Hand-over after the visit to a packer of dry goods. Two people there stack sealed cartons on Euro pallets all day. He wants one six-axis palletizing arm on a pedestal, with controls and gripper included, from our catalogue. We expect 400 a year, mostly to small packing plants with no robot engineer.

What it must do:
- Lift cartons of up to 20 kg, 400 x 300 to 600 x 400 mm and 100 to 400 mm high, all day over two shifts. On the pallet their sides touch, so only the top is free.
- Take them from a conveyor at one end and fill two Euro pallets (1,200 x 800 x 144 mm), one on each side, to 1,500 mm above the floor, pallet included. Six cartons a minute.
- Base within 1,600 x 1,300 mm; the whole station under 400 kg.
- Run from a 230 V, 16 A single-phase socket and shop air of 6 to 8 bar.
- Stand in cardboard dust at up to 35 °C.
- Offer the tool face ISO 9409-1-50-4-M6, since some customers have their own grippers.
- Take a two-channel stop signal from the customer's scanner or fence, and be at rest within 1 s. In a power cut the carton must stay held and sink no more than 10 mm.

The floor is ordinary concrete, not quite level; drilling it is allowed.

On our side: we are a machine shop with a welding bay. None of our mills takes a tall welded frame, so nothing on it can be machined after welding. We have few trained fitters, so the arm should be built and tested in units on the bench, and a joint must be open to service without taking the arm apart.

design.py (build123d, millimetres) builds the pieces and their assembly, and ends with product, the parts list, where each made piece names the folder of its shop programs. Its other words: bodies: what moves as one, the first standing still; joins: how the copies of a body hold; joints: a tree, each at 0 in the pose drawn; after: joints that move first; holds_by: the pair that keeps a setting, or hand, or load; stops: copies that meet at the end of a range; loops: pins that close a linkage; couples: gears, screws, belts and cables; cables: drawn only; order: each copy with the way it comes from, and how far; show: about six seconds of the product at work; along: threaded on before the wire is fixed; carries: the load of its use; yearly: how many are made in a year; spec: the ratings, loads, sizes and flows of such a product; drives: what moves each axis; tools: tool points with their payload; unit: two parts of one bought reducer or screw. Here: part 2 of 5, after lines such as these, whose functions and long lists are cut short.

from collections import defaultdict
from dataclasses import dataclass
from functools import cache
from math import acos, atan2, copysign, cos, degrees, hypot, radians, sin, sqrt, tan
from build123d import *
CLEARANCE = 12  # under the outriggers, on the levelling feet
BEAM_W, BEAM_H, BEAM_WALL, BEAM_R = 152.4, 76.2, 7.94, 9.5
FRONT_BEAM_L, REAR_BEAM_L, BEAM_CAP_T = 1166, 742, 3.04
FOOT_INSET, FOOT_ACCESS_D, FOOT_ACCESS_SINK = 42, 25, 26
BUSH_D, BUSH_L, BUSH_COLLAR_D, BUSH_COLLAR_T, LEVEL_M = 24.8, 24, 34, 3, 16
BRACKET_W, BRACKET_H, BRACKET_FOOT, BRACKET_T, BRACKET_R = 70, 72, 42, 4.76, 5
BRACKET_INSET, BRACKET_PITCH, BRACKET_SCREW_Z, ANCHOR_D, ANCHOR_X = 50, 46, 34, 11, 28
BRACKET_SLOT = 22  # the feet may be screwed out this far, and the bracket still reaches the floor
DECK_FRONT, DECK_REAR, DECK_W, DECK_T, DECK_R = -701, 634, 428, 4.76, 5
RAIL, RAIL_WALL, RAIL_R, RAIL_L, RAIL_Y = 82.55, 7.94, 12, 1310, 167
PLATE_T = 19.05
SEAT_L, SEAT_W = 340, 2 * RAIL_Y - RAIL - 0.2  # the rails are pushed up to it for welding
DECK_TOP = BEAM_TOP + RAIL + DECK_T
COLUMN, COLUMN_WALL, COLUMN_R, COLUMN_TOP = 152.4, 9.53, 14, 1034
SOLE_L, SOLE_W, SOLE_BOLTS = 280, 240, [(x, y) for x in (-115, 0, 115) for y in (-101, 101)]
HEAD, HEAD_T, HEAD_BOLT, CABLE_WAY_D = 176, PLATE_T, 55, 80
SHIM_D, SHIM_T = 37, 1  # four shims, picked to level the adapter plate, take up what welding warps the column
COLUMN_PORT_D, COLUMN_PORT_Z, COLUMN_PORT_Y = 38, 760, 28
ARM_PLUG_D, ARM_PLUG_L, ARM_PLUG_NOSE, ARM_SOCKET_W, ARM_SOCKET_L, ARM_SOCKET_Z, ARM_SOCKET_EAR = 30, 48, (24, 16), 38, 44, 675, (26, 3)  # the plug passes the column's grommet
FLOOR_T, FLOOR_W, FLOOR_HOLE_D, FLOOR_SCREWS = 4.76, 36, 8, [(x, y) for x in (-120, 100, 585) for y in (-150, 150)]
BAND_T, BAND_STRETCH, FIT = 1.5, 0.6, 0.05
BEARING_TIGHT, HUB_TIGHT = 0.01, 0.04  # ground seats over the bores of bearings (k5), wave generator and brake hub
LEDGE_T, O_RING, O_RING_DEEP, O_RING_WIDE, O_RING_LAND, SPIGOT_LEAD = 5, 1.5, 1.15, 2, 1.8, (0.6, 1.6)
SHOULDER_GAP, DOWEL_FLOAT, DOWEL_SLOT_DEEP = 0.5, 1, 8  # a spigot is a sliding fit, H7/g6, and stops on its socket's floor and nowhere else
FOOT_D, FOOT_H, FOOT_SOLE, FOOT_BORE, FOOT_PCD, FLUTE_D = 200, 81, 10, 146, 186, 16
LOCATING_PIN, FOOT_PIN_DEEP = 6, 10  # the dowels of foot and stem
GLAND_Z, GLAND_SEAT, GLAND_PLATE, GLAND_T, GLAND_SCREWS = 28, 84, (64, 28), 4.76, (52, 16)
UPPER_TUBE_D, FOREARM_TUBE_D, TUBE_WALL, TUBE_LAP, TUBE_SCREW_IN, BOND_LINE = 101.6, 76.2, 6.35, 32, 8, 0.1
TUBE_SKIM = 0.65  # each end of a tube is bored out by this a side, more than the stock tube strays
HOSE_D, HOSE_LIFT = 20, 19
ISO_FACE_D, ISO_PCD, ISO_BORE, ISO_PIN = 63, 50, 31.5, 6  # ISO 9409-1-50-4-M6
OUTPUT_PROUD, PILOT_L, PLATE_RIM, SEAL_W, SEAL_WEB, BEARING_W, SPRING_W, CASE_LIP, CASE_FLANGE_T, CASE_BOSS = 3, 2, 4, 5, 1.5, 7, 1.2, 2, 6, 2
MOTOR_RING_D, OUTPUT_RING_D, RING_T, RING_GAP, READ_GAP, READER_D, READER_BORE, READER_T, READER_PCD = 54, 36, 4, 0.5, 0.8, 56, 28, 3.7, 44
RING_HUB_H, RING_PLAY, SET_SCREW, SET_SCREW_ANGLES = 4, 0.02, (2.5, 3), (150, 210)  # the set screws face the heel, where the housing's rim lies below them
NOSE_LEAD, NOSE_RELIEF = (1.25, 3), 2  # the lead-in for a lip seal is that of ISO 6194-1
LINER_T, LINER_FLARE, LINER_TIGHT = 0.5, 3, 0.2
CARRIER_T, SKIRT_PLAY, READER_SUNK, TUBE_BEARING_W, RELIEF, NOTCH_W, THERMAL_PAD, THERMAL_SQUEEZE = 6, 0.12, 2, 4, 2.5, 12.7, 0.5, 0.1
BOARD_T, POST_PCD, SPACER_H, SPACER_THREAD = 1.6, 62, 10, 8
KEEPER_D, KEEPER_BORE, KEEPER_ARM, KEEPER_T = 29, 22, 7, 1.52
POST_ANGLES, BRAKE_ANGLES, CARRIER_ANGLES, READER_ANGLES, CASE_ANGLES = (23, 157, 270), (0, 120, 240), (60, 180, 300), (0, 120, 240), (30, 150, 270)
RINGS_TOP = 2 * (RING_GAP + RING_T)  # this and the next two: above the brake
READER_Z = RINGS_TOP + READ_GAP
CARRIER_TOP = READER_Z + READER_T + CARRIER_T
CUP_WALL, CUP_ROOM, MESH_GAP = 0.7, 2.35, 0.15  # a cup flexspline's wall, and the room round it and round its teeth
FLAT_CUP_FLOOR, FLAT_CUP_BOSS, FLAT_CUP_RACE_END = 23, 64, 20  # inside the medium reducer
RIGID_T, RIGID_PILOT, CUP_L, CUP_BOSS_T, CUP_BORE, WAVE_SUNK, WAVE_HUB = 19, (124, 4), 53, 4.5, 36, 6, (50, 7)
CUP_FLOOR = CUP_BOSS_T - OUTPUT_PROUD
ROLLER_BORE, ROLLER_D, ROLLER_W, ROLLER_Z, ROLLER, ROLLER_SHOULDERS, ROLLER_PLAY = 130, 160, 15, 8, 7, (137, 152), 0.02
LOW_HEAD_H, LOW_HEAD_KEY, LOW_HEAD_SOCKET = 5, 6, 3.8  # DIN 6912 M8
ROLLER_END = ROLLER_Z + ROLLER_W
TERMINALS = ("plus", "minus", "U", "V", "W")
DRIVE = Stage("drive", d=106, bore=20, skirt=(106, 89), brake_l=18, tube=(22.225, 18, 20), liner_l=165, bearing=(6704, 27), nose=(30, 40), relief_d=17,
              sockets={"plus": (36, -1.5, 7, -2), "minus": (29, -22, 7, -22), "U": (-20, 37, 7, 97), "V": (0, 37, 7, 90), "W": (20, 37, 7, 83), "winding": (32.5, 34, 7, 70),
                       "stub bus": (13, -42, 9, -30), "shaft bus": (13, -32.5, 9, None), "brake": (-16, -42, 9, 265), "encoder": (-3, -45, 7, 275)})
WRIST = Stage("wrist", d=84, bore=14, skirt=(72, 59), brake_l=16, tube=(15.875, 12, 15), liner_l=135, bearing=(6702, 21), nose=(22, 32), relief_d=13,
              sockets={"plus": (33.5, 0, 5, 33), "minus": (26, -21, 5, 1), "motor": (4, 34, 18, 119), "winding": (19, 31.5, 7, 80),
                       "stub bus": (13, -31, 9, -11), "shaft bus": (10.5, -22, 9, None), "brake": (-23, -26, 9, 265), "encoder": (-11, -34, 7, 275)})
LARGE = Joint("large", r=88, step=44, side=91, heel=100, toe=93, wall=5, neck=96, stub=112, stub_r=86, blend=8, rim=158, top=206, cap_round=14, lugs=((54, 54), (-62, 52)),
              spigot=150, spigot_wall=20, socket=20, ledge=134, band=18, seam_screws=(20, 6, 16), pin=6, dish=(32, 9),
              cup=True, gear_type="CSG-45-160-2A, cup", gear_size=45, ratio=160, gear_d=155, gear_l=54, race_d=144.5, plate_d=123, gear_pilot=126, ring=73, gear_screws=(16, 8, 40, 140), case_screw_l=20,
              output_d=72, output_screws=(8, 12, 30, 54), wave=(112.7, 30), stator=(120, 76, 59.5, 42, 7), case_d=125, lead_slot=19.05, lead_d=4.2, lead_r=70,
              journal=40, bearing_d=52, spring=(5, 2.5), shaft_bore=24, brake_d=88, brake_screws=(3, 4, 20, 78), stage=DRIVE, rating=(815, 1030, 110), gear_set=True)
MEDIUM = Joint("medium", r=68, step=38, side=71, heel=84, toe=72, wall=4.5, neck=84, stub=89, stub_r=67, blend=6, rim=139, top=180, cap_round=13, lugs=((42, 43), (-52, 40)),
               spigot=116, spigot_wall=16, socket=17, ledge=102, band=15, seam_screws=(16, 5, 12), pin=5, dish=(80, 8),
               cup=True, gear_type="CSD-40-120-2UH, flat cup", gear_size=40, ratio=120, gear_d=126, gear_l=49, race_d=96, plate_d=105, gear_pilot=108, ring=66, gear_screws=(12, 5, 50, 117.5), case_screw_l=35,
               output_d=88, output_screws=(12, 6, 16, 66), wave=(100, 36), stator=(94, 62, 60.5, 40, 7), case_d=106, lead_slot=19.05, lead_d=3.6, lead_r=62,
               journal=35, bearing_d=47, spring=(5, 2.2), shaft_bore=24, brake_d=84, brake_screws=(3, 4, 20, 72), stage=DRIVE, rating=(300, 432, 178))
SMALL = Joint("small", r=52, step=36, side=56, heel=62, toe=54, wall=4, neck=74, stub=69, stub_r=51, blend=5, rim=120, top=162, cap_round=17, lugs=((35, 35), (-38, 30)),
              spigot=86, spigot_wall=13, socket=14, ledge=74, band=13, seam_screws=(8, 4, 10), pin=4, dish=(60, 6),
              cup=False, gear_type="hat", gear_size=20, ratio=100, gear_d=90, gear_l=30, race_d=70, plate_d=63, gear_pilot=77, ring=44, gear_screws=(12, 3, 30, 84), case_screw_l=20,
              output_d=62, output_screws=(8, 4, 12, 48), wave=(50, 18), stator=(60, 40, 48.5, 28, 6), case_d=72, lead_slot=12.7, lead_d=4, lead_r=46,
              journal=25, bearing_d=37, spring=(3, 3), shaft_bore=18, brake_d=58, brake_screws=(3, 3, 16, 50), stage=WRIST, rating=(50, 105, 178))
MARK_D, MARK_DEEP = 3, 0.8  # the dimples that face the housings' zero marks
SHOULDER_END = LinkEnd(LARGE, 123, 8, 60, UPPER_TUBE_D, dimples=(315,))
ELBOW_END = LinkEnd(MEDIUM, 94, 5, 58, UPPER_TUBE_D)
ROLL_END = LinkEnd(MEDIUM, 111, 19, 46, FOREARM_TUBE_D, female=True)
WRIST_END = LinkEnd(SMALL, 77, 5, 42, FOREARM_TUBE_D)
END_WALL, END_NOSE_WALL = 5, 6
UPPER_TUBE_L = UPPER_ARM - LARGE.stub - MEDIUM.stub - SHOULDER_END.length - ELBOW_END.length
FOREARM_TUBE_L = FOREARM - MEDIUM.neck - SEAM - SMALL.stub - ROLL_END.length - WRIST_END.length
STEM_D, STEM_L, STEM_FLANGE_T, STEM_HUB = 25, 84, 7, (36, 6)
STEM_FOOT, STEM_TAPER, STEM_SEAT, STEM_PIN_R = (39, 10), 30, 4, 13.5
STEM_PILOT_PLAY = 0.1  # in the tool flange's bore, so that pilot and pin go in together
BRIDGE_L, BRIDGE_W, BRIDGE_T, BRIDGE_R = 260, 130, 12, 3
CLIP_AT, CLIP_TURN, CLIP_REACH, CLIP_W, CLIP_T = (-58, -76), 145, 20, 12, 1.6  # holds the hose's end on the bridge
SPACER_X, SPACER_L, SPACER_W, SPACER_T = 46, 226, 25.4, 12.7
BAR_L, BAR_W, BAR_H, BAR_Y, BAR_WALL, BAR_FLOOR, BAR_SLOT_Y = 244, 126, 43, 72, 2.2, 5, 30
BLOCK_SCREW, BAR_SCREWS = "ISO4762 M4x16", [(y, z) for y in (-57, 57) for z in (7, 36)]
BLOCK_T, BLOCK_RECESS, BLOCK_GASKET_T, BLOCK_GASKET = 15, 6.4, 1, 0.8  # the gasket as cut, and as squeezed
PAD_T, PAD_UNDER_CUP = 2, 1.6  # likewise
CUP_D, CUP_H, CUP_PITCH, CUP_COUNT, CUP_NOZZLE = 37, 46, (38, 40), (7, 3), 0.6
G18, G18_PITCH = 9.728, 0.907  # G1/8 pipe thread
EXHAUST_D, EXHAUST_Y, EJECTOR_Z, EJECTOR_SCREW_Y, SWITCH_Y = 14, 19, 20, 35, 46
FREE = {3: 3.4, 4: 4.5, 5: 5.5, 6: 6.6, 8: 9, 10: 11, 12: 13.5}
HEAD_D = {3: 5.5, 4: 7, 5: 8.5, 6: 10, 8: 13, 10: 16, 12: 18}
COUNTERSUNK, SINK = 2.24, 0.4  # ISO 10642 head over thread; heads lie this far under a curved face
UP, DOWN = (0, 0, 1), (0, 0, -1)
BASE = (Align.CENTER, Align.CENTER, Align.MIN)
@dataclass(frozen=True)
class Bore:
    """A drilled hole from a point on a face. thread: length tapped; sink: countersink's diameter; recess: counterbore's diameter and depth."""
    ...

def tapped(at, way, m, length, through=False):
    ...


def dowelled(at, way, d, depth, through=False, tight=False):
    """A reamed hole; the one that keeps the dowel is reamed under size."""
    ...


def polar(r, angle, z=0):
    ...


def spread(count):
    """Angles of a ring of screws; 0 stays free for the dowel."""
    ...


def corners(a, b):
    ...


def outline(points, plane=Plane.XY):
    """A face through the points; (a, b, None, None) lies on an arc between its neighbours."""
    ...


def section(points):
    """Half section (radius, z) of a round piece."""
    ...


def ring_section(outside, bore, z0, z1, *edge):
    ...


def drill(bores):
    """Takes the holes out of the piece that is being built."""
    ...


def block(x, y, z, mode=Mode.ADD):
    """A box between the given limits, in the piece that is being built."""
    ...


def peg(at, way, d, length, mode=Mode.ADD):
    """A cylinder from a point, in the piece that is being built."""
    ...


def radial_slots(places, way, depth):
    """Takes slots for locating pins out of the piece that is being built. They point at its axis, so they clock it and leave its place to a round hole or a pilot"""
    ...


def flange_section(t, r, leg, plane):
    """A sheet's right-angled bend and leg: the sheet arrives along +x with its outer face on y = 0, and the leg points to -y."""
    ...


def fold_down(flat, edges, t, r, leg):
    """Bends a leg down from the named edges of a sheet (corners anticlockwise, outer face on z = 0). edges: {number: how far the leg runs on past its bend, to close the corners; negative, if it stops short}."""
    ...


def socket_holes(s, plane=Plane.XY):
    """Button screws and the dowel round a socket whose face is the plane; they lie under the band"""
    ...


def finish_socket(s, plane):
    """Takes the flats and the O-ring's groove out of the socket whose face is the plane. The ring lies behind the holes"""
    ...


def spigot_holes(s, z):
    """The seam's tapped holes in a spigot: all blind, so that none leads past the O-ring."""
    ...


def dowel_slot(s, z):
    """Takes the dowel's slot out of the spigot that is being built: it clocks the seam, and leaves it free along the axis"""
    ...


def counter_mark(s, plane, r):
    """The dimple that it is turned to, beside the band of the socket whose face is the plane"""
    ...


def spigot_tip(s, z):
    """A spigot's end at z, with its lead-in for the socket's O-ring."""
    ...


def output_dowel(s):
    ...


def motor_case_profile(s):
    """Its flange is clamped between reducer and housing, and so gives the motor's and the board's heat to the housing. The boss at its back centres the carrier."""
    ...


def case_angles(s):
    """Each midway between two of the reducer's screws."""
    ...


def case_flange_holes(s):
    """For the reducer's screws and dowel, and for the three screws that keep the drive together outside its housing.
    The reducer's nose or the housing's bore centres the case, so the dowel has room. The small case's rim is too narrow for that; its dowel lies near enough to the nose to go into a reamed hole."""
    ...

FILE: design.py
def case_back_holes(s):
    """For the brake, and for the carrier: those go through the back wall, or are blind where they lie outside the stator."""
    _, m, _, circle = s.brake_screws
    wall = BEARING_W + CASE_LIP
    return ([tapped(polar(circle / 2, a, s.case_end), DOWN, m, wall, True) for a in BRAKE_ANGLES]
            + [tapped(polar(s.stage.screw_pcd / 2, a, s.case_end - CASE_BOSS), DOWN, 3, wall - CASE_BOSS, s.stage.screw_pcd < s.stator[0]) for a in CARRIER_ANGLES])


def lead_slot(s):
    """Open to the back and to the side, so that the motor's leads and their plugs go through as the stator slides in: the middle of its round end (y), and its floor."""
    return s.stator[0] / 2 - 10 + s.lead_slot / 2, s.stack[1] + 2


def motor_case(s):
    y, floor = lead_slot(s)
    with BuildPart() as case:
        revolve(section(motor_case_profile(s)), Axis.Z)
        with BuildSketch(Plane.XY.offset(floor)):
            with Locations((0, y + 15)):
                SlotCenterToCenter(30, s.lead_slot, rotation=90)
        extrude(amount=s.case_end - floor, mode=Mode.SUBTRACT)
        drill(case_flange_holes(s) + case_back_holes(s))
    return case.part


def make_large_motor_case():
    return motor_case(LARGE)


def make_medium_motor_case():
    return motor_case(MEDIUM)


def make_small_motor_case():
    return motor_case(SMALL)


def bearing_plate_profile(s):
    seat, face, end, spring = s.bearing_d / 2, s.plate_hub, s.front_bearing + BEARING_W, s.front_bearing - SPRING_W
    rim, back = (s.plate_d - FIT) / 2, s.plate_rim + PLATE_RIM
    hub = [(seat + 3, face, 0.3), (seat + 3, s.plate_rim)] * s.gear_set  # it reaches into the rigid gear
    return [(seat, face, 0.4), *hub, (rim, s.plate_rim, 0.3), (rim, back, 0.3), (seat + 3, back), (seat + 3, end, 0.5), (seat + 0.02, end, 0.4), (seat + 0.02, spring),
            (seat - 3, spring), (seat - 3, face + SEAL_W), (seat, face + SEAL_W)]


def bearing_plate(s):
    """Shut in between reducer and motor case; it holds the lip seal, and the rotor's front bearing floats in it against a wave spring."""
    with BuildPart() as plate:
        revolve(section(bearing_plate_profile(s)), Axis.Z)
    return plate.part


def make_large_bearing_plate():
    return bearing_plate(LARGE)


def make_medium_bearing_plate():
    return bearing_plate(MEDIUM)


def make_small_bearing_plate():
    return bearing_plate(SMALL)


def carrier_profile(g):
    """z = 0 is the brake's back. Skirt, reader and tube bearing have their seats in one bore, so that the encoder's halves run true."""
    (outside, bore), seat, roof, under = g.skirt, (g.bearing[1] - BEARING_TIGHT) / 2, READER_Z + READER_T, READER_Z + READER_T - READER_SUNK
    brim = [(outside / 2, under), (g.d / 2, under)] * (g.d > outside)
    return [(bore / 2, g.foot, 0.4), (outside / 2, g.foot, 0.3), *brim, (g.d / 2, CARRIER_TOP, 0.3), (seat - 1.2, CARRIER_TOP, 0.3), (seat - 1.2, roof + TUBE_BEARING_W), (seat, roof + TUBE_BEARING_W), (seat, roof, 0.3),
            ((READER_D + FIT) / 2, roof), ((READER_D + FIT) / 2, under, 0.3), (bore / 2, under)]


CARRIER_GRIP = 34  # of the M3x40 screws through a carrier's skirt


def carrier_holes(g):
    top = lambda circle, a: polar(circle / 2, a, CARRIER_TOP)
    return ([Bore(top(g.screw_pcd, a), DOWN, FREE[3], CARRIER_TOP - g.foot, recess=(6, CARRIER_TOP - g.foot - CARRIER_GRIP)) for a in CARRIER_ANGLES]
            + [Bore(top(READER_PCD, a), DOWN, FREE[3], CARRIER_T, recess=(6, 3.3)) for a in READER_ANGLES] + [tapped(top(POST_PCD, a), DOWN, 3, CARRIER_T + READER_SUNK, True) for a in POST_ANGLES])


def reliefs(g):
    """Where the terminals' pins stand out of the board."""
    return [g.sockets[name][:2] for name in TERMINALS if name in g.sockets]


def carrier(g):
    with BuildPart() as bell:
        revolve(section(carrier_profile(g)), Axis.Z)
        with BuildSketch(Plane.XY.offset(CARRIER_TOP)):
            with Locations(*reliefs(g)):
                Circle(g.relief_d / 2)
        extrude(amount=-RELIEF, mode=Mode.SUBTRACT)
        # the notch comes down over the leads of brake and reader
        block((-NOTCH_W / 2, NOTCH_W / 2), (-g.d / 2, -READER_D / 4), (g.foot, READER_Z + READER_T - READER_SUNK), Mode.SUBTRACT)
        drill(carrier_holes(g))
    return bell.part


def make_drive_carrier():
    return carrier(DRIVE)


def make_wrist_carrier():
    return carrier(WRIST)


def board_plan(g):
    with BuildSketch() as plan:
        Circle(g.d / 2)
        Circle(g.bore / 2, mode=Mode.SUBTRACT)
        with Locations(*[polar(POST_PCD / 2, a) for a in POST_ANGLES]):
            Circle(1.6, mode=Mode.SUBTRACT)
    return plan.sketch


def thermal_pad(g):
    """Ceramic-filled silicone, 1.5 W/m K. Holding its rated torque, the shoulder's board loses 14 W and stands about 12 K over the motor case."""
    with BuildPart() as pad:
        extrude(board_plan(g), THERMAL_PAD)
        with Locations(*reliefs(g)):
            Hole(g.relief_d / 2)
    return pad.part


def make_drive_pad():
    return thermal_pad(DRIVE)


def make_wrist_pad():
    return thermal_pad(WRIST)


def board(g):
    with BuildPart() as bare:
        extrude(board_plan(g), BOARD_T)
    return bare.part


def make_drive_board():
    return board(DRIVE)


def make_wrist_board():
    return board(WRIST)


def make_cable_keeper():
    """Three-armed plate over the board, to which the wires from the hollow shaft are tied."""
    with BuildPart() as keeper:
        with BuildSketch() as plan:
            Circle(KEEPER_D / 2)
            for a in POST_ANGLES:
                with Locations(polar(POST_PCD / 4, a)):
                    SlotCenterToCenter(POST_PCD / 2, KEEPER_ARM, rotation=a)
            fillet([v for v in plan.vertices() if hypot(v.X, v.Y) < KEEPER_D / 2 + 0.1], 3)
            Circle(KEEPER_BORE / 2, mode=Mode.SUBTRACT)
            for a in POST_ANGLES:
                with Locations(polar(POST_PCD / 2, a)):
                    Circle(FREE[3] / 2, mode=Mode.SUBTRACT)
                with Locations(polar(KEEPER_D / 2 + 5, a)):
                    SlotOverall(7, 3, rotation=a, mode=Mode.SUBTRACT)
        extrude(amount=KEEPER_T)
    return keeper.part


# ---------------------------------------------------------------- bought for the joints
def plain_ring(outside, bore, z0, z1):
    with BuildPart() as ring:
        revolve(ring_section(outside, bore, z0, z1, 0.3), Axis.Z)
    return ring.part


def gear_screw_seat(s):
    return s.gear_l - RIGID_T if s.gear_set else s.gear_seat - s.gear_screws[2] + 2 * s.gear_screws[1]


def case_screw_seat(s):
    return s.gear_seat - 0.7 - s.case_screw_l


def reducer_output_threads(s):
    count, m, length, circle = s.output_screws
    return [tapped(polar(circle / 2, a, -OUTPUT_PROUD), UP, m, length + s.web + OUTPUT_PROUD + 2) for a in spread(count)]


def gear_case_profile(s):
    _, m, _, circle = s.gear_screws
    r, seat, mesh = (s.gear_d - FIT) / 2, gear_screw_seat(s), s.pitch_r + MESH_GAP
    if s.gear_set:
        pilot, front = RIGID_PILOT[0] / 2, seat - RIGID_PILOT[1]
        return [(mesh + 1, front), (pilot, front, 0.4), (pilot, seat), (r, seat, 0.4), (r, s.gear_l, 0.5), (mesh, s.gear_l, 0.4), (mesh, seat)]
    neck, nose, race, back = (circle - HEAD_D[m] - 1) / 2, (s.plate_d - FIT) / 2, s.race_d / 2 + 0.5, s.plate_rim
    if s.cup:
        room = s.pitch_r + CUP_ROOM
        inside = [(mesh, back), (mesh, s.wave[1]), (room, s.wave[1]), (room, FLAT_CUP_RACE_END), (race, FLAT_CUP_RACE_END)]
    else:
        room = s.wave[0] / 2 + 0.5
        inside = [(room, back), (room, s.teeth_end + 0.5), (race, s.teeth_end + 0.5)]
    return [(race, 1), (neck, 1), (neck, seat), (r, seat), (r, s.gear_l, 0.5), (nose, s.gear_l), (nose, back, 0.3), *inside]


def make_gear_case(s):
    """The reducer's fixed part with its dowel: a gear set's rigid gear, or a unit's case with the outer ring of its crossed roller bearing."""
    (count, m, _, circle), seat = s.gear_screws, gear_screw_seat(s)
    with BuildPart() as case:
        revolve(section(gear_case_profile(s)), Axis.Z)
        drill([Bore(polar(circle / 2, a, seat), UP, FREE[m], s.gear_l - seat) for a in spread(count)]
              + [Bore(polar(circle / 2, a, seat), UP, FREE[3], s.gear_l - seat, recess=(5.7, case_screw_seat(s) - seat)) for a in case_angles(s)])
        peg((0, circle / 2, s.gear_l), UP, 3.97, CASE_FLANGE_T + 3.5)
    return case.part


def cup_wall(s, boss, floor, rim):
    """A flexspline's cup, from its boss out along the diaphragm to the rim, and back inside."""
    r = s.pitch_r
    return [(boss, floor - CUP_WALL), (r, floor - CUP_WALL, 1), (r, rim), (r - CUP_WALL, rim), (r - CUP_WALL, floor, 0.6), (boss, floor)]


def make_gear_output(s):
    """A unit's turning part, with the bearing's inner ring, its dowel, the seat of the inner seal."""
    bore, pilot, seal, race = s.tube[0] / 2 + 2, (s.output_d - FIT) / 2, s.output_back - SEAL_W, s.race_d / 2
    room = s.stage.nose[0] / 2 + 1
    if s.cup:
        boss = FLAT_CUP_BOSS / 2
        gear = [(race, FLAT_CUP_RACE_END), (boss, FLAT_CUP_RACE_END), *cup_wall(s, boss, FLAT_CUP_FLOOR, s.gear_l), (boss, s.output_back)]
    else:
        teeth = s.wave[0] / 2 + 0.3
        gear = [(race, s.teeth_end), (teeth, s.teeth_end), (teeth, s.output_back)]
    with BuildPart() as ring:
        revolve(section([(bore, -OUTPUT_PROUD), (pilot, -OUTPUT_PROUD, 0.5), (pilot, 1), (race, 1), *gear,
                         (s.stage.nose[1] / 2, s.output_back, 0.4), (s.stage.nose[1] / 2, seal), (room, seal), (room, seal - NOSE_RELIEF), (bore, seal - NOSE_RELIEF)]), Axis.Z)
        drill(reducer_output_threads(s))
        peg(output_dowel(s).at, DOWN, 3.97, 4.5)
    return ring.part


def make_bare_flexspline(s):
    """A gear set's cup, whose boss is screwed to the output flange."""
    count, m, _, circle = s.output_screws
    boss, floor = s.output_d / 2, CUP_FLOOR
    with BuildPart() as cup:
        revolve(section([(CUP_BORE / 2, -OUTPUT_PROUD, 0.4), (boss, -OUTPUT_PROUD, 0.4), *cup_wall(s, boss, floor, CUP_L - OUTPUT_PROUD)[:-1], (CUP_BORE / 2, floor)]), Axis.Z)
        drill([Bore(polar(circle / 2, a, floor), DOWN, FREE[m], CUP_BOSS_T) for a in spread(count)])
    return cup.part


def make_flexspline(s):
    return make_bare_flexspline(s) if s.gear_set else make_gear_output(s) if s.cup else make_gear_case(s)


def make_rigid_gear(s):
    return make_gear_case(s) if s.cup else make_gear_output(s)


def make_wave_generator(s):
    """A gear set's is bored to order, with a hub that takes the inner seal."""
    with BuildPart() as cam:
        revolve(ring_section(s.wave[0], s.journal - 2, s.wave[1], s.wave_back, 0.3), Axis.Z)
        if s.gear_set:
            bore, seat, hub, floor, root = s.journal / 2 - 1, s.stage.nose[1] / 2, WAVE_HUB[0] / 2, s.wave_front + SEAL_W, s.wave[1] + 1
            revolve(section([(seat, s.wave_front, 0.4), (hub, s.wave_front, 0.4), (hub, root), (bore, root), (bore, floor), (seat, floor)]), Axis.Z)
    return cam.part


def roller_track(s, play=0.0):
    """The section that the crossed rollers sweep."""
    r, z, half = s.race_d / 2, ROLLER_Z + ROLLER_W / 2, (ROLLER + play) * sqrt(0.5)
    return section([(r - half, z), (r, z - half), (r + half, z), (r, z + half)])


def make_roller_inner_ring(s):
    """With its rollers as one ring"""
    with BuildPart() as ring:
        revolve(ring_section(s.race_d - 1, ROLLER_BORE, ROLLER_Z, ROLLER_END, 0.6), Axis.Z)
        revolve(roller_track(s), Axis.Z)
    return ring.part


def make_roller_outer_ring(s):
    """With its seals."""
    with BuildPart() as ring:
        revolve(ring_section(ROLLER_D, s.race_d - 0.9, ROLLER_Z, ROLLER_END, 0.6), Axis.Z)
        revolve(roller_track(s, 2 * ROLLER_PLAY), Axis.Z, mode=Mode.SUBTRACT)
    return ring.part


def make_low_head_screw(s):
    """Holds a gear set's rigid gear, and leaves room for the bearing's lock nut; tightened to 20 N m."""
    _, m, length, _ = s.gear_screws
    with BuildPart() as screw:
        revolve(section([(0, -length), (m / 2, -length, 0.6), (m / 2, 0), (HEAD_D[m] / 2, 0), (HEAD_D[m] / 2, LOW_HEAD_H, 0.6), (0, LOW_HEAD_H)]), Axis.Z)
        key_socket(LOW_HEAD_KEY, LOW_HEAD_H, LOW_HEAD_SOCKET)
    return screw.part


def make_stator(s):
    outside, bore, front, length, _ = s.stator
    r, inner = outside / 2 - 0.03, bore / 2
    with BuildPart() as stator:
        revolve(section([(inner + 1, front, 1), (r - 2.5, front, 1), (r - 2.5, s.stack[0]), (r, s.stack[0]), (r, s.stack[1], 0.3), (r - 2.5, s.stack[1]), (r - 2.5, front + length, 1), (inner + 1, front + length, 1),
                         (inner + 1, s.stack[1]), (inner, s.stack[1]), (inner, s.stack[0]), (inner + 1, s.stack[0])]), Axis.Z)
    return stator.part


def make_magnet_rotor(s):
    return plain_ring(s.stator[1] - 1.2, s.journal + 3.86, *s.stack)


def rotor_bearing(s):
    """Bore, outside, width, each ring's wall, and the balls' radius."""
    return s.journal, s.bearing_d, BEARING_W, (1.9, (s.bearing_d - s.journal) / 2 - 2.2), 1.7

def tube_bearing(g):
    return g.tube[2], g.bearing[1], TUBE_BEARING_W, (1, (g.bearing[1] - g.tube[2]) / 2 - 1.3), 0.8


def ball_track(bore, outside, width, ball):
    return Solid.make_torus((bore + outside) / 4, ball, Plane.XY.offset(width / 2))


def make_inner_ring(bore, outside, width, walls, ball):
    """With its balls as one ring"""
    with BuildPart() as ring:
        revolve(ring_section(bore + 2 * walls[0], bore, 0, width, 0.2), Axis.Z)
        add(ball_track(bore, outside, width, ball))
    return ring.part


def make_outer_ring(bore, outside, width, walls, ball):
    """With its shields."""
    with BuildPart() as ring:
        revolve(ring_section(outside, outside - 2 * walls[1], 0, width, 0.2), Axis.Z)
        add(ball_track(bore, outside, width, ball + 0.02), mode=Mode.SUBTRACT)
    return ring.part


def make_wave_spring(s):
    r, t, waves = s.bearing_d / 2, 0.4, s.spring[0]
    height = lambda a: (SPRING_W - t) / 2 + (SPRING_W + 0.3 - t) / 2 * cos(radians(waves * a))
    with BuildPart() as spring:
        add(Solid.make_loft([Wire.make_polygon([polar(r - inward, a, height(a) + up) for inward, up in ((0.4, 0), (0.4, t), (2.8, t), (2.8, 0))]) for a in range(0, 346, 45 // waves)]))
    return spring.part


def make_lip_seal(shaft, outside):
    """Its open side, on z = 0, faces the grease."""
    j, r = shaft / 2, outside / 2
    with BuildPart() as seal:
        revolve(section([(r + 0.1, 0), (r + 0.1, SEAL_W), (j + 1, SEAL_W), (j - 0.1, 1.2), (j + 1.2, 0.6), (j + 2.2, SEAL_W - 1.2), (r - 1.2, SEAL_W - 1.2), (r - 1.2, 0)]), Axis.Z)
    return seal.part


def brake_disc_r(s):
    return s.brake_screws[3] / 2 - 4


def make_brake_body(s):
    """Its face clamps the rear bearing's outer ring on the motor case's lip."""
    _, m, _, circle = s.brake_screws
    with BuildPart() as body:
        revolve(ring_section(s.brake_d, s.journal + 7, s.case_end, s.brake_end), Axis.Z)
        revolve(ring_section(2 * brake_disc_r(s) + 1, 1, s.case_end + 2.3, s.case_end + 5.2), Axis.Z, mode=Mode.SUBTRACT)
        drill([Bore(polar(circle / 2, a, s.brake_end), DOWN, FREE[m], s.stage.brake_l, recess=(HEAD_D[m] + 1, m + 2)) for a in BRAKE_ANGLES])
    return body.part


def make_brake_disc(s):
    """Its hub is pressed up to the rear bearing's inner ring; that holds 5 kN or more, and the wave generator pushes with 420 N at most."""
    with BuildPart() as disc:
        revolve(ring_section(s.journal + 3.6, s.journal - 2, s.case_end, s.case_end + 2, 0.3), Axis.Z)
        revolve(ring_section(s.journal + 6, s.journal - 2, s.case_end + 1, s.brake_end, 0.3), Axis.Z)
        revolve(ring_section(2 * brake_disc_r(s), s.journal, s.case_end + 2.5, s.case_end + 5), Axis.Z)
    return disc.part


def set_screw_threads(bore, outside, z):
    """Radial threads through an encoder ring's hub, from its bore outward."""
    return [tapped(polar(bore / 2, a, z), polar(1, a), SET_SCREW[0], (outside - bore) / 2, True) for a in SET_SCREW_ANGLES]


def motor_ring_threads(s):
    return set_screw_threads(s.ring_seat, MOTOR_RING_D, s.brake_end + RING_GAP + RING_T / 2)


def output_ring_threads(s):
    return set_screw_threads(s.tube[2], s.tube[2] + 2 * SET_SCREW[1], s.output_ring + RING_T + RING_HUB_H / 2)


def make_motor_ring(s):
    """Its track lies round the output ring's, in one plane with it."""
    low, hub, track = s.brake_end + RING_GAP, s.brake_end + RING_GAP + RING_T, OUTPUT_RING_D / 2 + 2
    with BuildPart() as ring:
        revolve(section([(s.ring_seat / 2, low, 0.3), (MOTOR_RING_D / 2, low), (MOTOR_RING_D / 2, s.brake_end + RINGS_TOP), (track, s.brake_end + RINGS_TOP), (track, hub), (s.ring_seat / 2, hub)]), Axis.Z)
        drill(motor_ring_threads(s))
    return ring.part


def make_output_ring(s):
    """Its hub stands above both tracks, where a key reaches the set screws, and runs in the reader's bore."""
    bore, track = s.tube[2] / 2, s.output_ring + RING_T
    hub, top = bore + SET_SCREW[1], track + RING_HUB_H
    with BuildPart() as ring:
        revolve(section([(bore, s.output_ring, 0.3), (OUTPUT_RING_D / 2, s.output_ring, 0.3), (OUTPUT_RING_D / 2, track, 0.3), (hub, track), (hub, top, 0.3), (bore, top, 0.3)]), Axis.Z)
        drill(output_ring_threads(s))
    return ring.part


def make_tube_liner(g):
    """Pushed into the cable tube from the output side, z = 0, where the leads leave over its bell mouth. Its other end stands through the board."""
    r, k = (g.tube[1] + LINER_TIGHT) / 2, sqrt(0.5)
    bell = lambda radius: [(r + LINER_FLARE - radius, 0), (r + LINER_FLARE - radius * k, -radius * k, None, None), (r + LINER_FLARE, -radius)]
    with BuildPart() as liner:
        revolve(section([(r, g.liner_l), (r - LINER_T, g.liner_l), *bell(LINER_FLARE + LINER_T), *bell(LINER_FLARE)[::-1]]), Axis.Z)
    return liner.part


def reader_threads():
    return [Bore(polar(READER_PCD / 2, a, READER_T), DOWN, 3, READER_T, thread=READER_T) for a in READER_ANGLES]


def make_encoder_reader():
    """One board reads both rings; its rim centres it in the carrier."""
    with BuildPart() as reader:
        revolve(ring_section(READER_D, READER_BORE, 0, READER_T, 0.3), Axis.Z)
        drill(reader_threads())
    return reader.part


def make_spacer():
    with BuildPart() as spacer:
        with BuildSketch():
            RegularPolygon(2.75, 6, major_radius=False)
        extrude(amount=SPACER_H)
        peg((0, 0, 0), DOWN, 3, SPACER_THREAD)
        peg((0, 0, SPACER_H), DOWN, 3, 7, Mode.SUBTRACT)
    return spacer.part


def make_pull_dowel(s):
    """DIN 7979 D: its tapped end looks outward, so that it can be drawn from the blind hole."""
    with BuildPart() as pin:
        revolve(section([(s.pin / 3, 0), (s.pin / 2, 0, 0.2), (s.pin / 2, 2 * s.pin + 4, 0.1 * s.pin), (0, 2 * s.pin + 4), (0, s.pin + 1), (s.pin / 3, s.pin)]), Axis.Z)
    return pin.part


def make_o_ring(s):
    """As it sits in its socket's groove, where the spigot squeezes it by a fifth."""
    with BuildPart() as ring:
        Torus((s.spigot + O_RING_DEEP) / 2, O_RING / 2)
    return ring.part


# ================================================================ foot and links
def socket_profile(s, face):
    """A socket and its band's step, from the outside over the face at z to the ledge."""
    return [(s.stub_r - BAND_T, face - s.band), (s.stub_r - BAND_T, face, 0.3), (s.spigot / 2, face, 1), (s.spigot / 2, face - s.socket), (s.ledge / 2, face - s.socket)]


def foot_profile():
    s, ledge = LARGE, FOOT_H - LARGE.socket - 8
    return [(FOOT_BORE / 2, 0, 1), (FOOT_D / 2, 0, 0.5), (FOOT_D / 2, FOOT_SOLE), (s.stub_r + 1, FOOT_H - s.band), *socket_profile(s, FOOT_H), (s.ledge / 2, ledge), (FOOT_BORE / 2, ledge - 5)]


FOOT_BOLTS = [polar(FOOT_PCD / 2, a)[:2] for a in range(0, 360, 60)]
FOOT_DOWELS = [polar(FOOT_PCD / 2 - 7, a)[:2] for a in (30, 210)]
FOOT_PIN_HOLE, FOOT_PIN_SLOT = [(x, y, 0) for x, y in FOOT_DOWELS]  # one dowel places the foot, the other clocks it


def foot_bolt_holes():
    return [Bore((x, y, 0), UP, FREE[8], FOOT_SOLE) for x, y in FOOT_BOLTS] + [dowelled(FOOT_PIN_HOLE, UP, LOCATING_PIN, FOOT_PIN_DEEP)]


def foot_gland_holes():
    return [Bore((0, -GLAND_SEAT, GLAND_Z), (0, 1, 0), 22, GLAND_SEAT - LARGE.ledge / 2)] + [tapped((x, -GLAND_SEAT, GLAND_Z + z), (0, 1, 0), 4, 7) for x, z in corners(*GLAND_SCREWS)]


def foot_seam_holes():
    face = Plane.XY.offset(FOOT_H)
    return socket_holes(LARGE, face) + [counter_mark(LARGE, face, LARGE.stub_r + 1.5)]


def make_foot():
    with BuildPart() as foot:
        revolve(section(foot_profile()), Axis.Z)
        finish_socket(LARGE, Plane.XY.offset(FOOT_H))
        with Locations(*[(x, y, FOOT_SOLE) for x, y in FOOT_BOLTS]):  # flutes for the bolts' heads
            Cylinder(FLUTE_D / 2, FOOT_H, align=BASE, mode=Mode.SUBTRACT)
        with BuildSketch(Plane.XZ.offset(GLAND_SEAT)):
            with Locations((0, GLAND_Z)):
                RectangleRounded(GLAND_PLATE[0] + 1, GLAND_PLATE[1] + 1, 5)
        extrude(amount=20, mode=Mode.SUBTRACT)
        drill(foot_bolt_holes() + foot_gland_holes() + foot_seam_holes())
        radial_slots([FOOT_PIN_SLOT], UP, FOOT_PIN_DEEP)
    return foot.part


def gland_thread():
    return tapped((0, 0, GLAND_T), DOWN, 20, GLAND_T, True)


def make_gland_plate():
    with BuildPart() as plate:
        with BuildSketch():
            RectangleRounded(*GLAND_PLATE, 5)
            with GridLocations(*GLAND_SCREWS, 2, 2):
                Circle(2.4, mode=Mode.SUBTRACT)
        extrude(amount=GLAND_T)
        drill([gland_thread()])
    return plate.part


def end_nose(e):
    """Radii of the end that is bonded into the tube: outside, bore."""
    r = e.tube_d / 2 - TUBE_WALL + TUBE_SKIM - BOND_LINE
    return r, round(r - END_NOSE_WALL - TUBE_SKIM)


def end_mouth(e):
    """Radius of the cast bore at the module's end."""
    return e.joint.ledge / 2 if e.female else e.joint.spigot / 2 - e.joint.spigot_wall


def link_end_inside(e):
    """The cored bore, from the nose to the module's end"""
    s, bore, middle = e.joint, end_nose(e)[1], (e.collar + e.length) / 2
    start = s.socket + LEDGE_T if e.female else -5
    wide = [(end_mouth(e), start + 10), (end_mouth(e), start)] if e.female else [(s.stub_r - END_WALL - (s.stub_r - e.waist) * 22 / (middle - e.collar) * 1.15, e.collar + 22), (end_mouth(e), start)]
    return [(bore, e.length + TUBE_LAP), (bore, e.length - 4), (e.tube_d / 2 - END_WALL + 0.5, e.length - 14), (e.waist - END_WALL - 0.3, middle), *wide[e.female:]]


def link_end_profile(e):
    s, (nose, _) = e.joint, end_nose(e)
    if e.female:
        joint = [(r, -z, *more) for r, z, *more in socket_profile(s, 0)[::-1]] + [(s.stub_r + 1, s.band), (s.stub_r + 1, e.collar)]
    else:
        joint = [(end_mouth(e), -s.socket), *spigot_tip(s, -s.socket), ((s.spigot - FIT) / 2, SHOULDER_GAP), (s.stub_r, SHOULDER_GAP, 0.5), (s.stub_r, e.collar)]
    return [*joint, (e.waist, (e.collar + e.length) / 2, None, None), (e.tube_d / 2, e.length), (nose, e.length), (nose, e.length + TUBE_LAP, 1), *link_end_inside(e)]


END_FACE = Plane((0, 0, 0), x_dir=(1, 0, 0), z_dir=DOWN)


def link_end_holes(e):
    s, (nose, bore) = e.joint, end_nose(e)
    seam = socket_holes(s, END_FACE) + [counter_mark(s, END_FACE, s.stub_r + 1)] if e.female else spigot_holes(s, -s.seam_in)
    seam += [Bore(polar(s.stub_r, a, e.collar / 2), polar(-1, a), MARK_D, MARK_DEEP, through=False) for a in e.dimples]
    return seam + [tapped(polar(nose, a, e.length + TUBE_SCREW_IN), polar(-1, a), 4, nose - bore, True) for a in spread(4)]


def link_end(e):
    with BuildPart() as end:
        revolve(section(link_end_profile(e)), Axis.Z)
        drill(link_end_holes(e))
        if e.female:
            finish_socket(e.joint, END_FACE)
        else:
            dowel_slot(e.joint, -e.joint.seam_in)
    return end.part


def make_shoulder_end():
    return link_end(SHOULDER_END)


def make_elbow_end():
    return link_end(ELBOW_END)


def make_roll_end():
    return link_end(ROLL_END)


def make_wrist_end():
    return link_end(WRIST_END)


def link_tube_holes(d, length):
    """Screws that secure the bond; they lie under the hose bands"""
    return [Bore(polar(d / 2, a, z), polar(-1, a), FREE[4], TUBE_WALL, sink=COUNTERSUNK * 4 + 2 * SINK) for z in (TUBE_SCREW_IN, length - TUBE_SCREW_IN) for a in spread(4)]


def link_tube_profile(d, length):
    bore, seat, deep = d / 2 - TUBE_WALL, d / 2 - TUBE_WALL + TUBE_SKIM, TUBE_LAP + 1
    return [(seat, 0, 0.5), (d / 2, 0), (d / 2, length), (seat, length, 0.5), (seat, length - deep), (bore, length - deep - 2), (bore, deep + 2), (seat, deep)]


def link_tube(d, length):
    with BuildPart() as tube:
        revolve(section(link_tube_profile(d, length)), Axis.Z)
        drill(link_tube_holes(d, length))
    return tube.part


def make_upper_arm_tube():
    return link_tube(UPPER_TUBE_D, UPPER_TUBE_L)


def make_forearm_tube():
    return link_tube(FOREARM_TUBE_D, FOREARM_TUBE_L)


# ---------------------------------------------------------------- bought for the hose
def make_band_liner(d):
    return plain_ring(d + 4, d - 0.2, -8, 8)


def make_hose_band(d):
    """Worm-drive band; the holder sits on +x."""
    with BuildPart() as band:
        revolve(ring_section(d + 5.4, d + 4, -4, 4), Axis.Z)
        peg(Vector(polar(d / 2 + 6.5, 215)) - Vector(polar(10, 305)), polar(1, 305), 8, 20)
        peg(Vector(polar(d / 2 + 6.5, 215)) + Vector(polar(10, 305)), polar(1, 305), 7, 5)
    return band.part


def make_hose_holder(d):
    """The hose slides through it; its mouths are flared"""
    bore = HOSE_D / 2 + 0.5
    with BuildPart() as holder:
        block((d / 2 - 2, d / 2 + HOSE_LIFT), (-12, 12), (-9, 9))
        peg((d / 2 + HOSE_LIFT, 0, -9), UP, HOSE_D + 8, 18)
        block((d / 2 + HOSE_LIFT + 10, d / 2 + HOSE_LIFT + 18), (-4, 4), (-6, 6))
        add(Pos(d / 2 + HOSE_LIFT, 0) * Solid.revolve(section([(0, -10), (bore + 2, -10), (bore, -4), (bore, 4), (bore + 2, 10), (0, 10)]), 360, Axis.Z), mode=Mode.SUBTRACT)
        peg((0, 0, -10), UP, d + 5.4, 20, Mode.SUBTRACT)
    return holder.part


def make_hose_clip():
    """P-clip: its screw stands at the origin, and the hose runs along x."""
    r = HOSE_D / 2 + 0.2
    with BuildPart() as clip:
        block((-CLIP_W / 2, CLIP_W / 2), (-CLIP_REACH, 6), (0, CLIP_T))
        peg((-CLIP_W / 2, -CLIP_REACH, r + CLIP_T), (1, 0, 0), 2 * (r + CLIP_T) - 0.2, CLIP_W)
        peg((-CLIP_W, -CLIP_REACH, r + CLIP_T + 0.1), (1, 0, 0), 2 * r, 2 * CLIP_W, Mode.SUBTRACT)
        peg((0, 0, 0), UP, FREE[5], CLIP_T, Mode.SUBTRACT)
    return clip.part


def make_conduit_gland():
    with BuildPart() as gland:
        revolve(section([(8.5, -9), (10, -9), (10, 0), (13, 0), (13, 5), (12, 5), (12, 8), (13.5, 9), (13.5, 26, 1.5), (HOSE_D / 2 + 0.3, 26), (HOSE_D / 2 + 0.3, 6), (8.5, 6)]), Axis.Z)
    return gland.part


# ================================================================ gripper
def stem_profile():
    """z = 0 is the tool flange's face. The foot is just slim enough to let the flange's screws pass."""
    pilot, hub, foot, heel = (ISO_BORE - STEM_PILOT_PLAY) / 2, STEM_FLANGE_T + STEM_HUB[1], (STEM_FOOT[0] - FIT) / 2, STEM_FOOT[1] - STEM_L
    return [(0, 4), (pilot, 4, 0.5), (pilot, 0), (ISO_FACE_D / 2, 0, 0.5), (ISO_FACE_D / 2, -STEM_FLANGE_T, 0.5), (STEM_HUB[0] / 2, -STEM_FLANGE_T), (STEM_HUB[0] / 2, -hub), (STEM_D / 2, -hub - 4),
            (STEM_D / 2, heel + (foot - STEM_D / 2) / tan(radians(STEM_TAPER))), (foot, heel), (foot, -STEM_L, 0.5), (0, -STEM_L)]


def stem_flange_holes():
    return [Bore(polar(ISO_PCD / 2, a), DOWN, FREE[6], STEM_FLANGE_T) for a in spread(4)] + [dowelled((ISO_PCD / 2, 0, 0), DOWN, ISO_PIN, STEM_FLANGE_T, True, tight=True)]


def stem_end_holes():
    """The screw holds the bridge; the two dowels carry the tool joint's torque"""
    return [tapped((0, 0, -STEM_L), UP, 8, 18), *[dowelled((side * STEM_PIN_R, 0, -STEM_L), UP, LOCATING_PIN, 8, tight=True) for side in (-1, 1)]]


def make_stem():
    with BuildPart() as stem:
        revolve(section(stem_profile()), Axis.Z)
        drill(stem_flange_holes() + stem_end_holes())
    return stem.part


BRIDGE_SCREWS = [side * BAR_Y + slot * BAR_SLOT_Y for side in (-1, 1) for slot in (-1, 1)]
BRIDGE_WINDOW, BRIDGE_WINDOW_Y = (66, 90, 10), 73  # lightening
BRIDGE_SLOTS = [(side * STEM_PIN_R, 0, BRIDGE_T - STEM_SEAT) for side in (-1, 1)]  # the stem's foot centres the bridge, and its dowels bear on the slots' flanks


def bridge_holes():
    seat = BRIDGE_T - STEM_SEAT
    return ([Bore((x, y, BRIDGE_T), DOWN, FREE[5], BRIDGE_T) for x in (-SPACER_X, SPACER_X) for y in BRIDGE_SCREWS] + [tapped((*CLIP_AT, BRIDGE_T), DOWN, 5, BRIDGE_T, True)]
            + [Bore((0, 0, seat), DOWN, FREE[8], seat)])


def make_bridge_plate():
    with BuildPart() as bridge:
        with BuildSketch():
            RectangleRounded(BRIDGE_W, BRIDGE_L, BRIDGE_R)
        extrude(amount=BRIDGE_T)
        with BuildSketch(Plane.XY.offset(BRIDGE_T)):
            with Locations((0, BRIDGE_WINDOW_Y), (0, -BRIDGE_WINDOW_Y)):
                RectangleRounded(*BRIDGE_WINDOW)
        extrude(amount=-BRIDGE_T, mode=Mode.SUBTRACT)
        peg((0, 0, BRIDGE_T), DOWN, STEM_FOOT[0], STEM_SEAT, Mode.SUBTRACT)
        drill(bridge_holes())
        radial_slots(BRIDGE_SLOTS, DOWN, BRIDGE_T - STEM_SEAT)
    return bridge.part


def spacer_holes():
    return [Bore((0, y, SPACER_T), DOWN, FREE[5], SPACER_T) for y in BRIDGE_SCREWS]


def make_spacer_rail():
    with BuildPart() as rail:
        Box(SPACER_W, SPACER_L, SPACER_T, align=BASE)
        drill(spacer_holes())
    return rail.part


SLOT_MOUTH, SLOT_LIP, SLOT_W, SLOT_DEEP, BAR_GROOVE = 8.2, 2.4, 13.4, 7, (7, 2.4)
CUP_PLACES = [((i - (CUP_COUNT[0] - 1) / 2) * CUP_PITCH[0], (j - (CUP_COUNT[1] - 1) / 2) * CUP_PITCH[1]) for j in range(CUP_COUNT[1]) for i in range(CUP_COUNT[0])]


def bar_chamber():
    """The vacuum chamber's outline (y, z), round the slots and the screw bosses"""
    y, top, boss, slot = BAR_W / 2 - BAR_WALL, BAR_H - BAR_WALL, BAR_SCREWS[-1][0] - 4.5, SLOT_W / 2 + BAR_WALL
    low, floor = (BAR_H - BAR_GROOVE[0]) / 2 - BAR_WALL, y - BAR_GROOVE[1]
    half = [(boss, BAR_FLOOR), (boss, 11.5, 1.5), (y, 11.5), (y, low), (floor, low, 1), (floor, BAR_H - low, 1), (y, BAR_H - low), (y, BAR_H - 11.5), (boss, BAR_H - 11.5, 1.5), (boss, top), (BAR_SLOT_Y + slot, top), (BAR_SLOT_Y + slot, top - SLOT_DEEP, 1), (BAR_SLOT_Y - slot, top - SLOT_DEEP, 1), (BAR_SLOT_Y - slot, top)]
    return half + [(-p[0], *p[1:]) for p in half[::-1]]


def bar_outline():
    y, (wide, deep), lip = BAR_W / 2, BAR_GROOVE, BAR_H - SLOT_LIP
    slot = [(SLOT_MOUTH / 2, BAR_H), (SLOT_MOUTH / 2, lip), (SLOT_W / 2, lip), (SLOT_W / 2, BAR_H - SLOT_DEEP)]
    half = [(y, 0, 0.6), (y, (BAR_H - wide) / 2), (y - deep, (BAR_H - wide) / 2), (y - deep, (BAR_H + wide) / 2), (y, (BAR_H + wide) / 2), (y, BAR_H, 0.6),
            *[(BAR_SLOT_Y + a, z) for a, z in slot], *[(BAR_SLOT_Y - a, z) for a, z in slot[::-1]]]
    return half + [(-p[0], *p[1:]) for p in half[::-1]]


def bar_cup_holes():
    return [tapped((x, y, 0), UP, G18, BAR_FLOOR, True) for x, y in CUP_PLACES]


def bar_end_holes():
    return [tapped((end * BAR_L / 2, y, z), (-end, 0, 0), 4, 10) for end in (-1, 1) for y, z in BAR_SCREWS]


def make_vacuum_bar():
    with BuildPart() as bar:
        extrude(outline(bar_outline(), Plane.YZ), BAR_L / 2, both=True)
        extrude(outline(bar_chamber(), Plane.YZ), BAR_L / 2, both=True, mode=Mode.SUBTRACT)
        drill(bar_cup_holes() + bar_end_holes())
    return bar.part


def make_bar_pad():
    """Rubber mat under a bar; it seals the cups' necks."""
    with BuildPart() as pad:
        with BuildSketch():
            Rectangle(BAR_L, BAR_W - 1)
            with Locations(*CUP_PLACES):
                Circle(5, mode=Mode.SUBTRACT)
        extrude(amount=PAD_T)
    return pad.part


def make_end_gasket():
    with BuildPart() as gasket:
        extrude(outline([(-BAR_W / 2, 0), (BAR_W / 2, 0), (BAR_W / 2, BAR_H), (-BAR_W / 2, BAR_H)]), BLOCK_GASKET_T, UP)
        edge = BAR_SCREWS[-1][0] - 5.5
        extrude(outline([(-edge, BAR_FLOOR, 2), (edge, BAR_FLOOR, 2), (edge, BAR_H - SLOT_DEEP - BAR_WALL, 2), (-edge, BAR_H - SLOT_DEEP - BAR_WALL, 2)]), BLOCK_GASKET_T, UP, mode=Mode.SUBTRACT)
        with Locations(*BAR_SCREWS):
            Hole(FREE[4] / 2)
    return gasket.part


def block_face_holes(inlet):
    """An end block lies with its inner face on z = 0; y is the bar's height."""
    screws = [Bore((x, y, BLOCK_T), DOWN, FREE[4], BLOCK_T, recess=(8, BLOCK_RECESS)) for x, y in BAR_SCREWS]
    return screws + [Bore((x, EJECTOR_Z, BLOCK_T), DOWN, EXHAUST_D, BLOCK_T) for x in (-EXHAUST_Y, EXHAUST_Y) if inlet]


def block_inner_holes():
    """Air to the ejector, vacuum to the switch, and the ejector's screws"""
    return ([Bore((0, EJECTOR_Z, 0), UP, 5, BLOCK_T / 2 + 1, through=False), Bore((SWITCH_Y, EJECTOR_Z + 5, 0), UP, 3, BLOCK_T / 2 + 1, through=False)]
            + [tapped((x, EJECTOR_Z, 0), UP, 4, 7.5) for x in (-EJECTOR_SCREW_Y, EJECTOR_SCREW_Y)])


def block_top_holes():
    return [Bore((0, BAR_H, BLOCK_T / 2), (0, -1, 0), G18, BAR_H - EJECTOR_Z + 3, thread=9, through=False), Bore((SWITCH_Y, BAR_H, BLOCK_T / 2), (0, -1, 0), 5, BAR_H - EJECTOR_Z - 4, thread=7, through=False)]


BLOCK_R = 2


def end_block(inlet):
    with BuildPart() as end:
        with BuildSketch():
            with Locations((0, (BAR_H - PAD_T) / 2)):
                RectangleRounded(BAR_W, BAR_H + PAD_T, BLOCK_R)
        extrude(amount=BLOCK_T)
        drill(block_face_holes(inlet) + (block_inner_holes() + block_top_holes()) * inlet)
    return end.part


def make_inlet_block():
    return end_block(True)


def make_blind_block():
    return end_block(False)


def make_ejector():
    """Two-nozzle ejector with silencers, in the frame of its end block"""
    with BuildPart() as ejector:
        block((-29, 29), (EJECTOR_Z - 11, EJECTOR_Z + 11), (-85, 0))
        block((-41, 41), (EJECTOR_Z - 6, EJECTOR_Z + 6), (-4, 0))
        peg((0, EJECTOR_Z, 0), DOWN, 5, 72, Mode.SUBTRACT)
        peg((-EXHAUST_Y, EJECTOR_Z, -69), (1, 0, 0), 3, 2 * EXHAUST_Y, Mode.SUBTRACT)
        for side in (-1, 1):
            peg((side * EXHAUST_Y, EJECTOR_Z, 0), DOWN, EXHAUST_D, 30, Mode.SUBTRACT)
            peg((side * EXHAUST_Y, EJECTOR_Z, 0), DOWN, 7, 85, Mode.SUBTRACT)
            peg((side * EJECTOR_SCREW_Y, EJECTOR_Z, 0), DOWN, FREE[4], 4, Mode.SUBTRACT)
    return ejector.part


def make_cup():
    """Bellows cup of two and a half folds on a G1/8 nipple with a flow nozzle."""
    r, waist, stud = CUP_D / 2, 10.5, PAD_UNDER_CUP + BAR_FLOOR
    folds = [(r - 1, -14), (r - 1, -15.5), (waist, -21.5), (r - 0.5, -27), (r - 0.5, -28.5), (waist, -35), (r, -CUP_H + 1)]
    with BuildPart() as cup:
        revolve(section([(CUP_NOZZLE / 2, stud), (G18 / 2, stud, 0.5), (G18 / 2, 0), (7, 0), (7, -8), *folds, (r, -CUP_H), *[(a - 1.8, z - 0.4 * (k % 3 == 0)) for k, (a, z) in enumerate(folds)][::-1], (4, -10), (3, stud - 2), (CUP_NOZZLE / 2, stud - 2)]), Axis.Z)
    return cup.part


def make_slot_nut():
    with BuildPart() as nut:
        block((-8, 8), (-SLOT_W / 2 + 0.3, SLOT_W / 2 - 0.3), (0.3 - SLOT_DEEP, -SLOT_LIP))
        block((-8, 8), (-3.9, 3.9), (-SLOT_LIP, -0.3))
        Hole(2.5)
    return nut.part


ELBOW_H, ELBOW_L = 14, 20


def make_push_in_elbow():
    """G1/8 swivel elbow for 6 mm tube, which enters along -x."""
    with BuildPart() as elbow:
        peg((0, 0, -6), UP, G18, 6)
        with BuildSketch():
            RegularPolygon(6.4, 6, major_radius=False)
        extrude(amount=5)
        peg((0, 0, 5), UP, 12, ELBOW_H + 2)
        peg((0, 0, ELBOW_H), (1, 0, 0), 13.5, ELBOW_L)
        peg((0, 0, -6), UP, 5, ELBOW_H + 6, Mode.SUBTRACT)
        peg((-2, 0, ELBOW_H), (1, 0, 0), 6, ELBOW_L + 2, Mode.SUBTRACT)
    return elbow.part


def make_vacuum_switch():
    with BuildPart() as switch:
        revolve(section([(0, -5), (2.5, -5), (2.5, 0), (5.5, 0), (5.5, 15, 1), (0, 15)]), Axis.Z)
    return switch.part


# ================================================================ base and column
def box_section(w, h, wall, r, plane):
    with BuildSketch(plane) as tube:
        RectangleRounded(w, h, r)
        RectangleRounded(w - 2 * wall, h - 2 * wall, r - wall, mode=Mode.SUBTRACT)
    return tube.sketch


def beam_holes(length):
    """An outrigger lies along y about its middle; its brackets are on -x."""
    holes = []
    for end in (-1, 1):
        y = end * (length / 2 - FOOT_INSET)
        holes += [Bore((0, y, BEAM_H / 2), DOWN, FOOT_ACCESS_D, BEAM_WALL, sink=FOOT_ACCESS_SINK), Bore((0, y, -BEAM_H / 2), UP, FOOT_ACCESS_D, BEAM_WALL)]
        holes += [tapped((-BEAM_W / 2, end * (length / 2 - BRACKET_INSET) + side * BRACKET_PITCH / 2, BRACKET_SCREW_Z - CLEARANCE - BEAM_H / 2), (1, 0, 0), 8, BEAM_WALL, True) for side in (-1, 1)]
    return holes


def outrigger(length):
    with BuildPart() as beam:
        extrude(box_section(BEAM_W, BEAM_H, BEAM_WALL, BEAM_R, Plane.XZ), length / 2, both=True)
        drill(beam_holes(length))
    return beam.part


def make_front_outrigger():
    return outrigger(FRONT_BEAM_L)


def make_rear_outrigger():
    return outrigger(REAR_BEAM_L)


def make_outrigger_cap():
    with BuildPart() as plate:
        with BuildSketch():
            RectangleRounded(BEAM_W - 1, BEAM_H - 1, BEAM_R - 0.5)
        extrude(amount=BEAM_CAP_T)
    return plate.part


def foot_bush_profile():
    return [(0, -BUSH_COLLAR_T), (BUSH_COLLAR_D / 2, -BUSH_COLLAR_T, 0.5), (BUSH_COLLAR_D / 2, 0), (BUSH_D / 2, 0), (BUSH_D / 2, BUSH_L - BUSH_COLLAR_T, 1), (0, BUSH_L - BUSH_COLLAR_T)]


def make_foot_bush():
    with BuildPart() as bush:
        revolve(section(foot_bush_profile()), Axis.Z)
        Hole(LEVEL_M / 2)
    return bush.part


def make_levelling_foot():
    with BuildPart() as foot:
        revolve(section([(0, 0), (25, 0), (25, 5), (12, 8), (LEVEL_M / 2, 8), (LEVEL_M / 2, 60, 1), (0, 60)]), Axis.Z)
        with BuildSketch(Plane.XY.offset(60)):
            RegularPolygon(4, 6, major_radius=False)
        extrude(amount=-8, mode=Mode.SUBTRACT)
    return foot.part

def make_floor_bracket():
    """Its upright's back is x = 0, and its foot lies on z = 0 toward -x."""
    out = BRACKET_R + BRACKET_T
    with BuildPart() as bracket:
        block((-BRACKET_FOOT, -out), (-BRACKET_W / 2, BRACKET_W / 2), (0, BRACKET_T))
        extrude(flange_section(BRACKET_T, BRACKET_R, BRACKET_H, Plane((-out, 0, 0), x_dir=(1, 0, 0), z_dir=(0, 1, 0))), BRACKET_W / 2, both=True)
        peg((-ANCHOR_X, 0, 0), UP, ANCHOR_D, BRACKET_T, Mode.SUBTRACT)
        with BuildSketch(Plane.YZ):
            with Locations(*[(side * BRACKET_PITCH / 2, BRACKET_SCREW_Z + BRACKET_SLOT / 2 - 1) for side in (-1, 1)]):
                SlotCenterToCenter(BRACKET_SLOT, FREE[8], rotation=90)
        extrude(amount=-BRACKET_T, mode=Mode.SUBTRACT)
    return bracket.part


def deck_flat():
    out = DECK_R + DECK_T
    return [(DECK_FRONT + out, out - DECK_W / 2), (DECK_REAR - out, out - DECK_W / 2), (DECK_REAR - out, DECK_W / 2 - out), (DECK_FRONT + out, DECK_W / 2 - out)]


DECK_FOLDS = {1: DECK_R + DECK_T, 3: DECK_R + DECK_T, 0: DECK_R - 0.4, 2: DECK_R - 0.4}


def make_deck():
    """A pan, open downward; z = 0 is its top."""
    with BuildPart() as deck:
        extrude(outline(deck_flat()), DECK_T, DOWN)
        fold_down(deck_flat(), DECK_FOLDS, DECK_T, DECK_R, DECK_T + RAIL)
        with Locations(*SOLE_BOLTS):
            Hole(7.5)
        with Locations(*FLOOR_SCREWS):
            Hole(FLOOR_HOLE_D / 2)
    return deck.part


RAIL_X = (DECK_FRONT + DECK_REAR) / 2


def rail_holes():
    """Threads for the cabinet's screws; in both walls, so that one rail serves either side"""
    return [tapped((x - RAIL_X, y - RAIL_Y, side * RAIL / 2), (0, 0, -side), 6, RAIL_WALL, True) for x, y in FLOOR_SCREWS if y > 0 for side in (-1, 1)]


def make_deck_rail():
    with BuildPart() as rail:
        extrude(box_section(RAIL, RAIL, RAIL_WALL, RAIL_R, Plane.YZ), RAIL_L / 2, both=True)
        drill(rail_holes())
    return rail.part


def thick_plate(length, width, t, bores, way_d=0):
    with BuildPart() as plate:
        with BuildSketch():
            RectangleRounded(length, width, 10)
            if way_d:
                Circle(way_d / 2, mode=Mode.SUBTRACT)
        extrude(amount=t)
        drill(bores)
    return plate.part


def seat_holes():
    return [tapped((x, y, PLATE_T), DOWN, 12, PLATE_T, True) for x, y in SOLE_BOLTS]


def make_seat_plate():
    return thick_plate(SEAT_L, SEAT_W, PLATE_T, seat_holes())


def sole_holes():
    return [Bore((x, y, PLATE_T), DOWN, FREE[12], PLATE_T) for x, y in SOLE_BOLTS]


def make_column_sole():
    return thick_plate(SOLE_L, SOLE_W, PLATE_T, sole_holes())


def head_holes():
    return [tapped((x, y, HEAD_T), DOWN, 12, HEAD_T, True) for x, y in corners(2 * HEAD_BOLT, 2 * HEAD_BOLT)]


def make_column_head():
    return thick_plate(HEAD, HEAD, HEAD_T, head_holes(), CABLE_WAY_D)


COLUMN_FOOT = DECK_TOP + PLATE_T
COLUMN_L = COLUMN_TOP - SHIM_T - HEAD_T - COLUMN_FOOT


def column_ports():
    return [Bore((COLUMN / 2, side * COLUMN_PORT_Y, COLUMN_PORT_Z - COLUMN_FOOT), (-1, 0, 0), COLUMN_PORT_D, COLUMN_WALL) for side in (-1, 1)]


def arm_socket_holes():
    """Threads for the arm's socket, under the port that its leads go through"""
    return [tapped((COLUMN / 2, COLUMN_PORT_Y + side * ARM_SOCKET_EAR[0], ARM_SOCKET_Z - ARM_SOCKET_L / 2 - COLUMN_FOOT), (-1, 0, 0), 4, COLUMN_WALL, True) for side in (-1, 1)]


def make_column():
    with BuildPart() as column:
        extrude(box_section(COLUMN, COLUMN, COLUMN_WALL, COLUMN_R, Plane.XY), COLUMN_L)
        drill(column_ports() + arm_socket_holes())
    return column.part
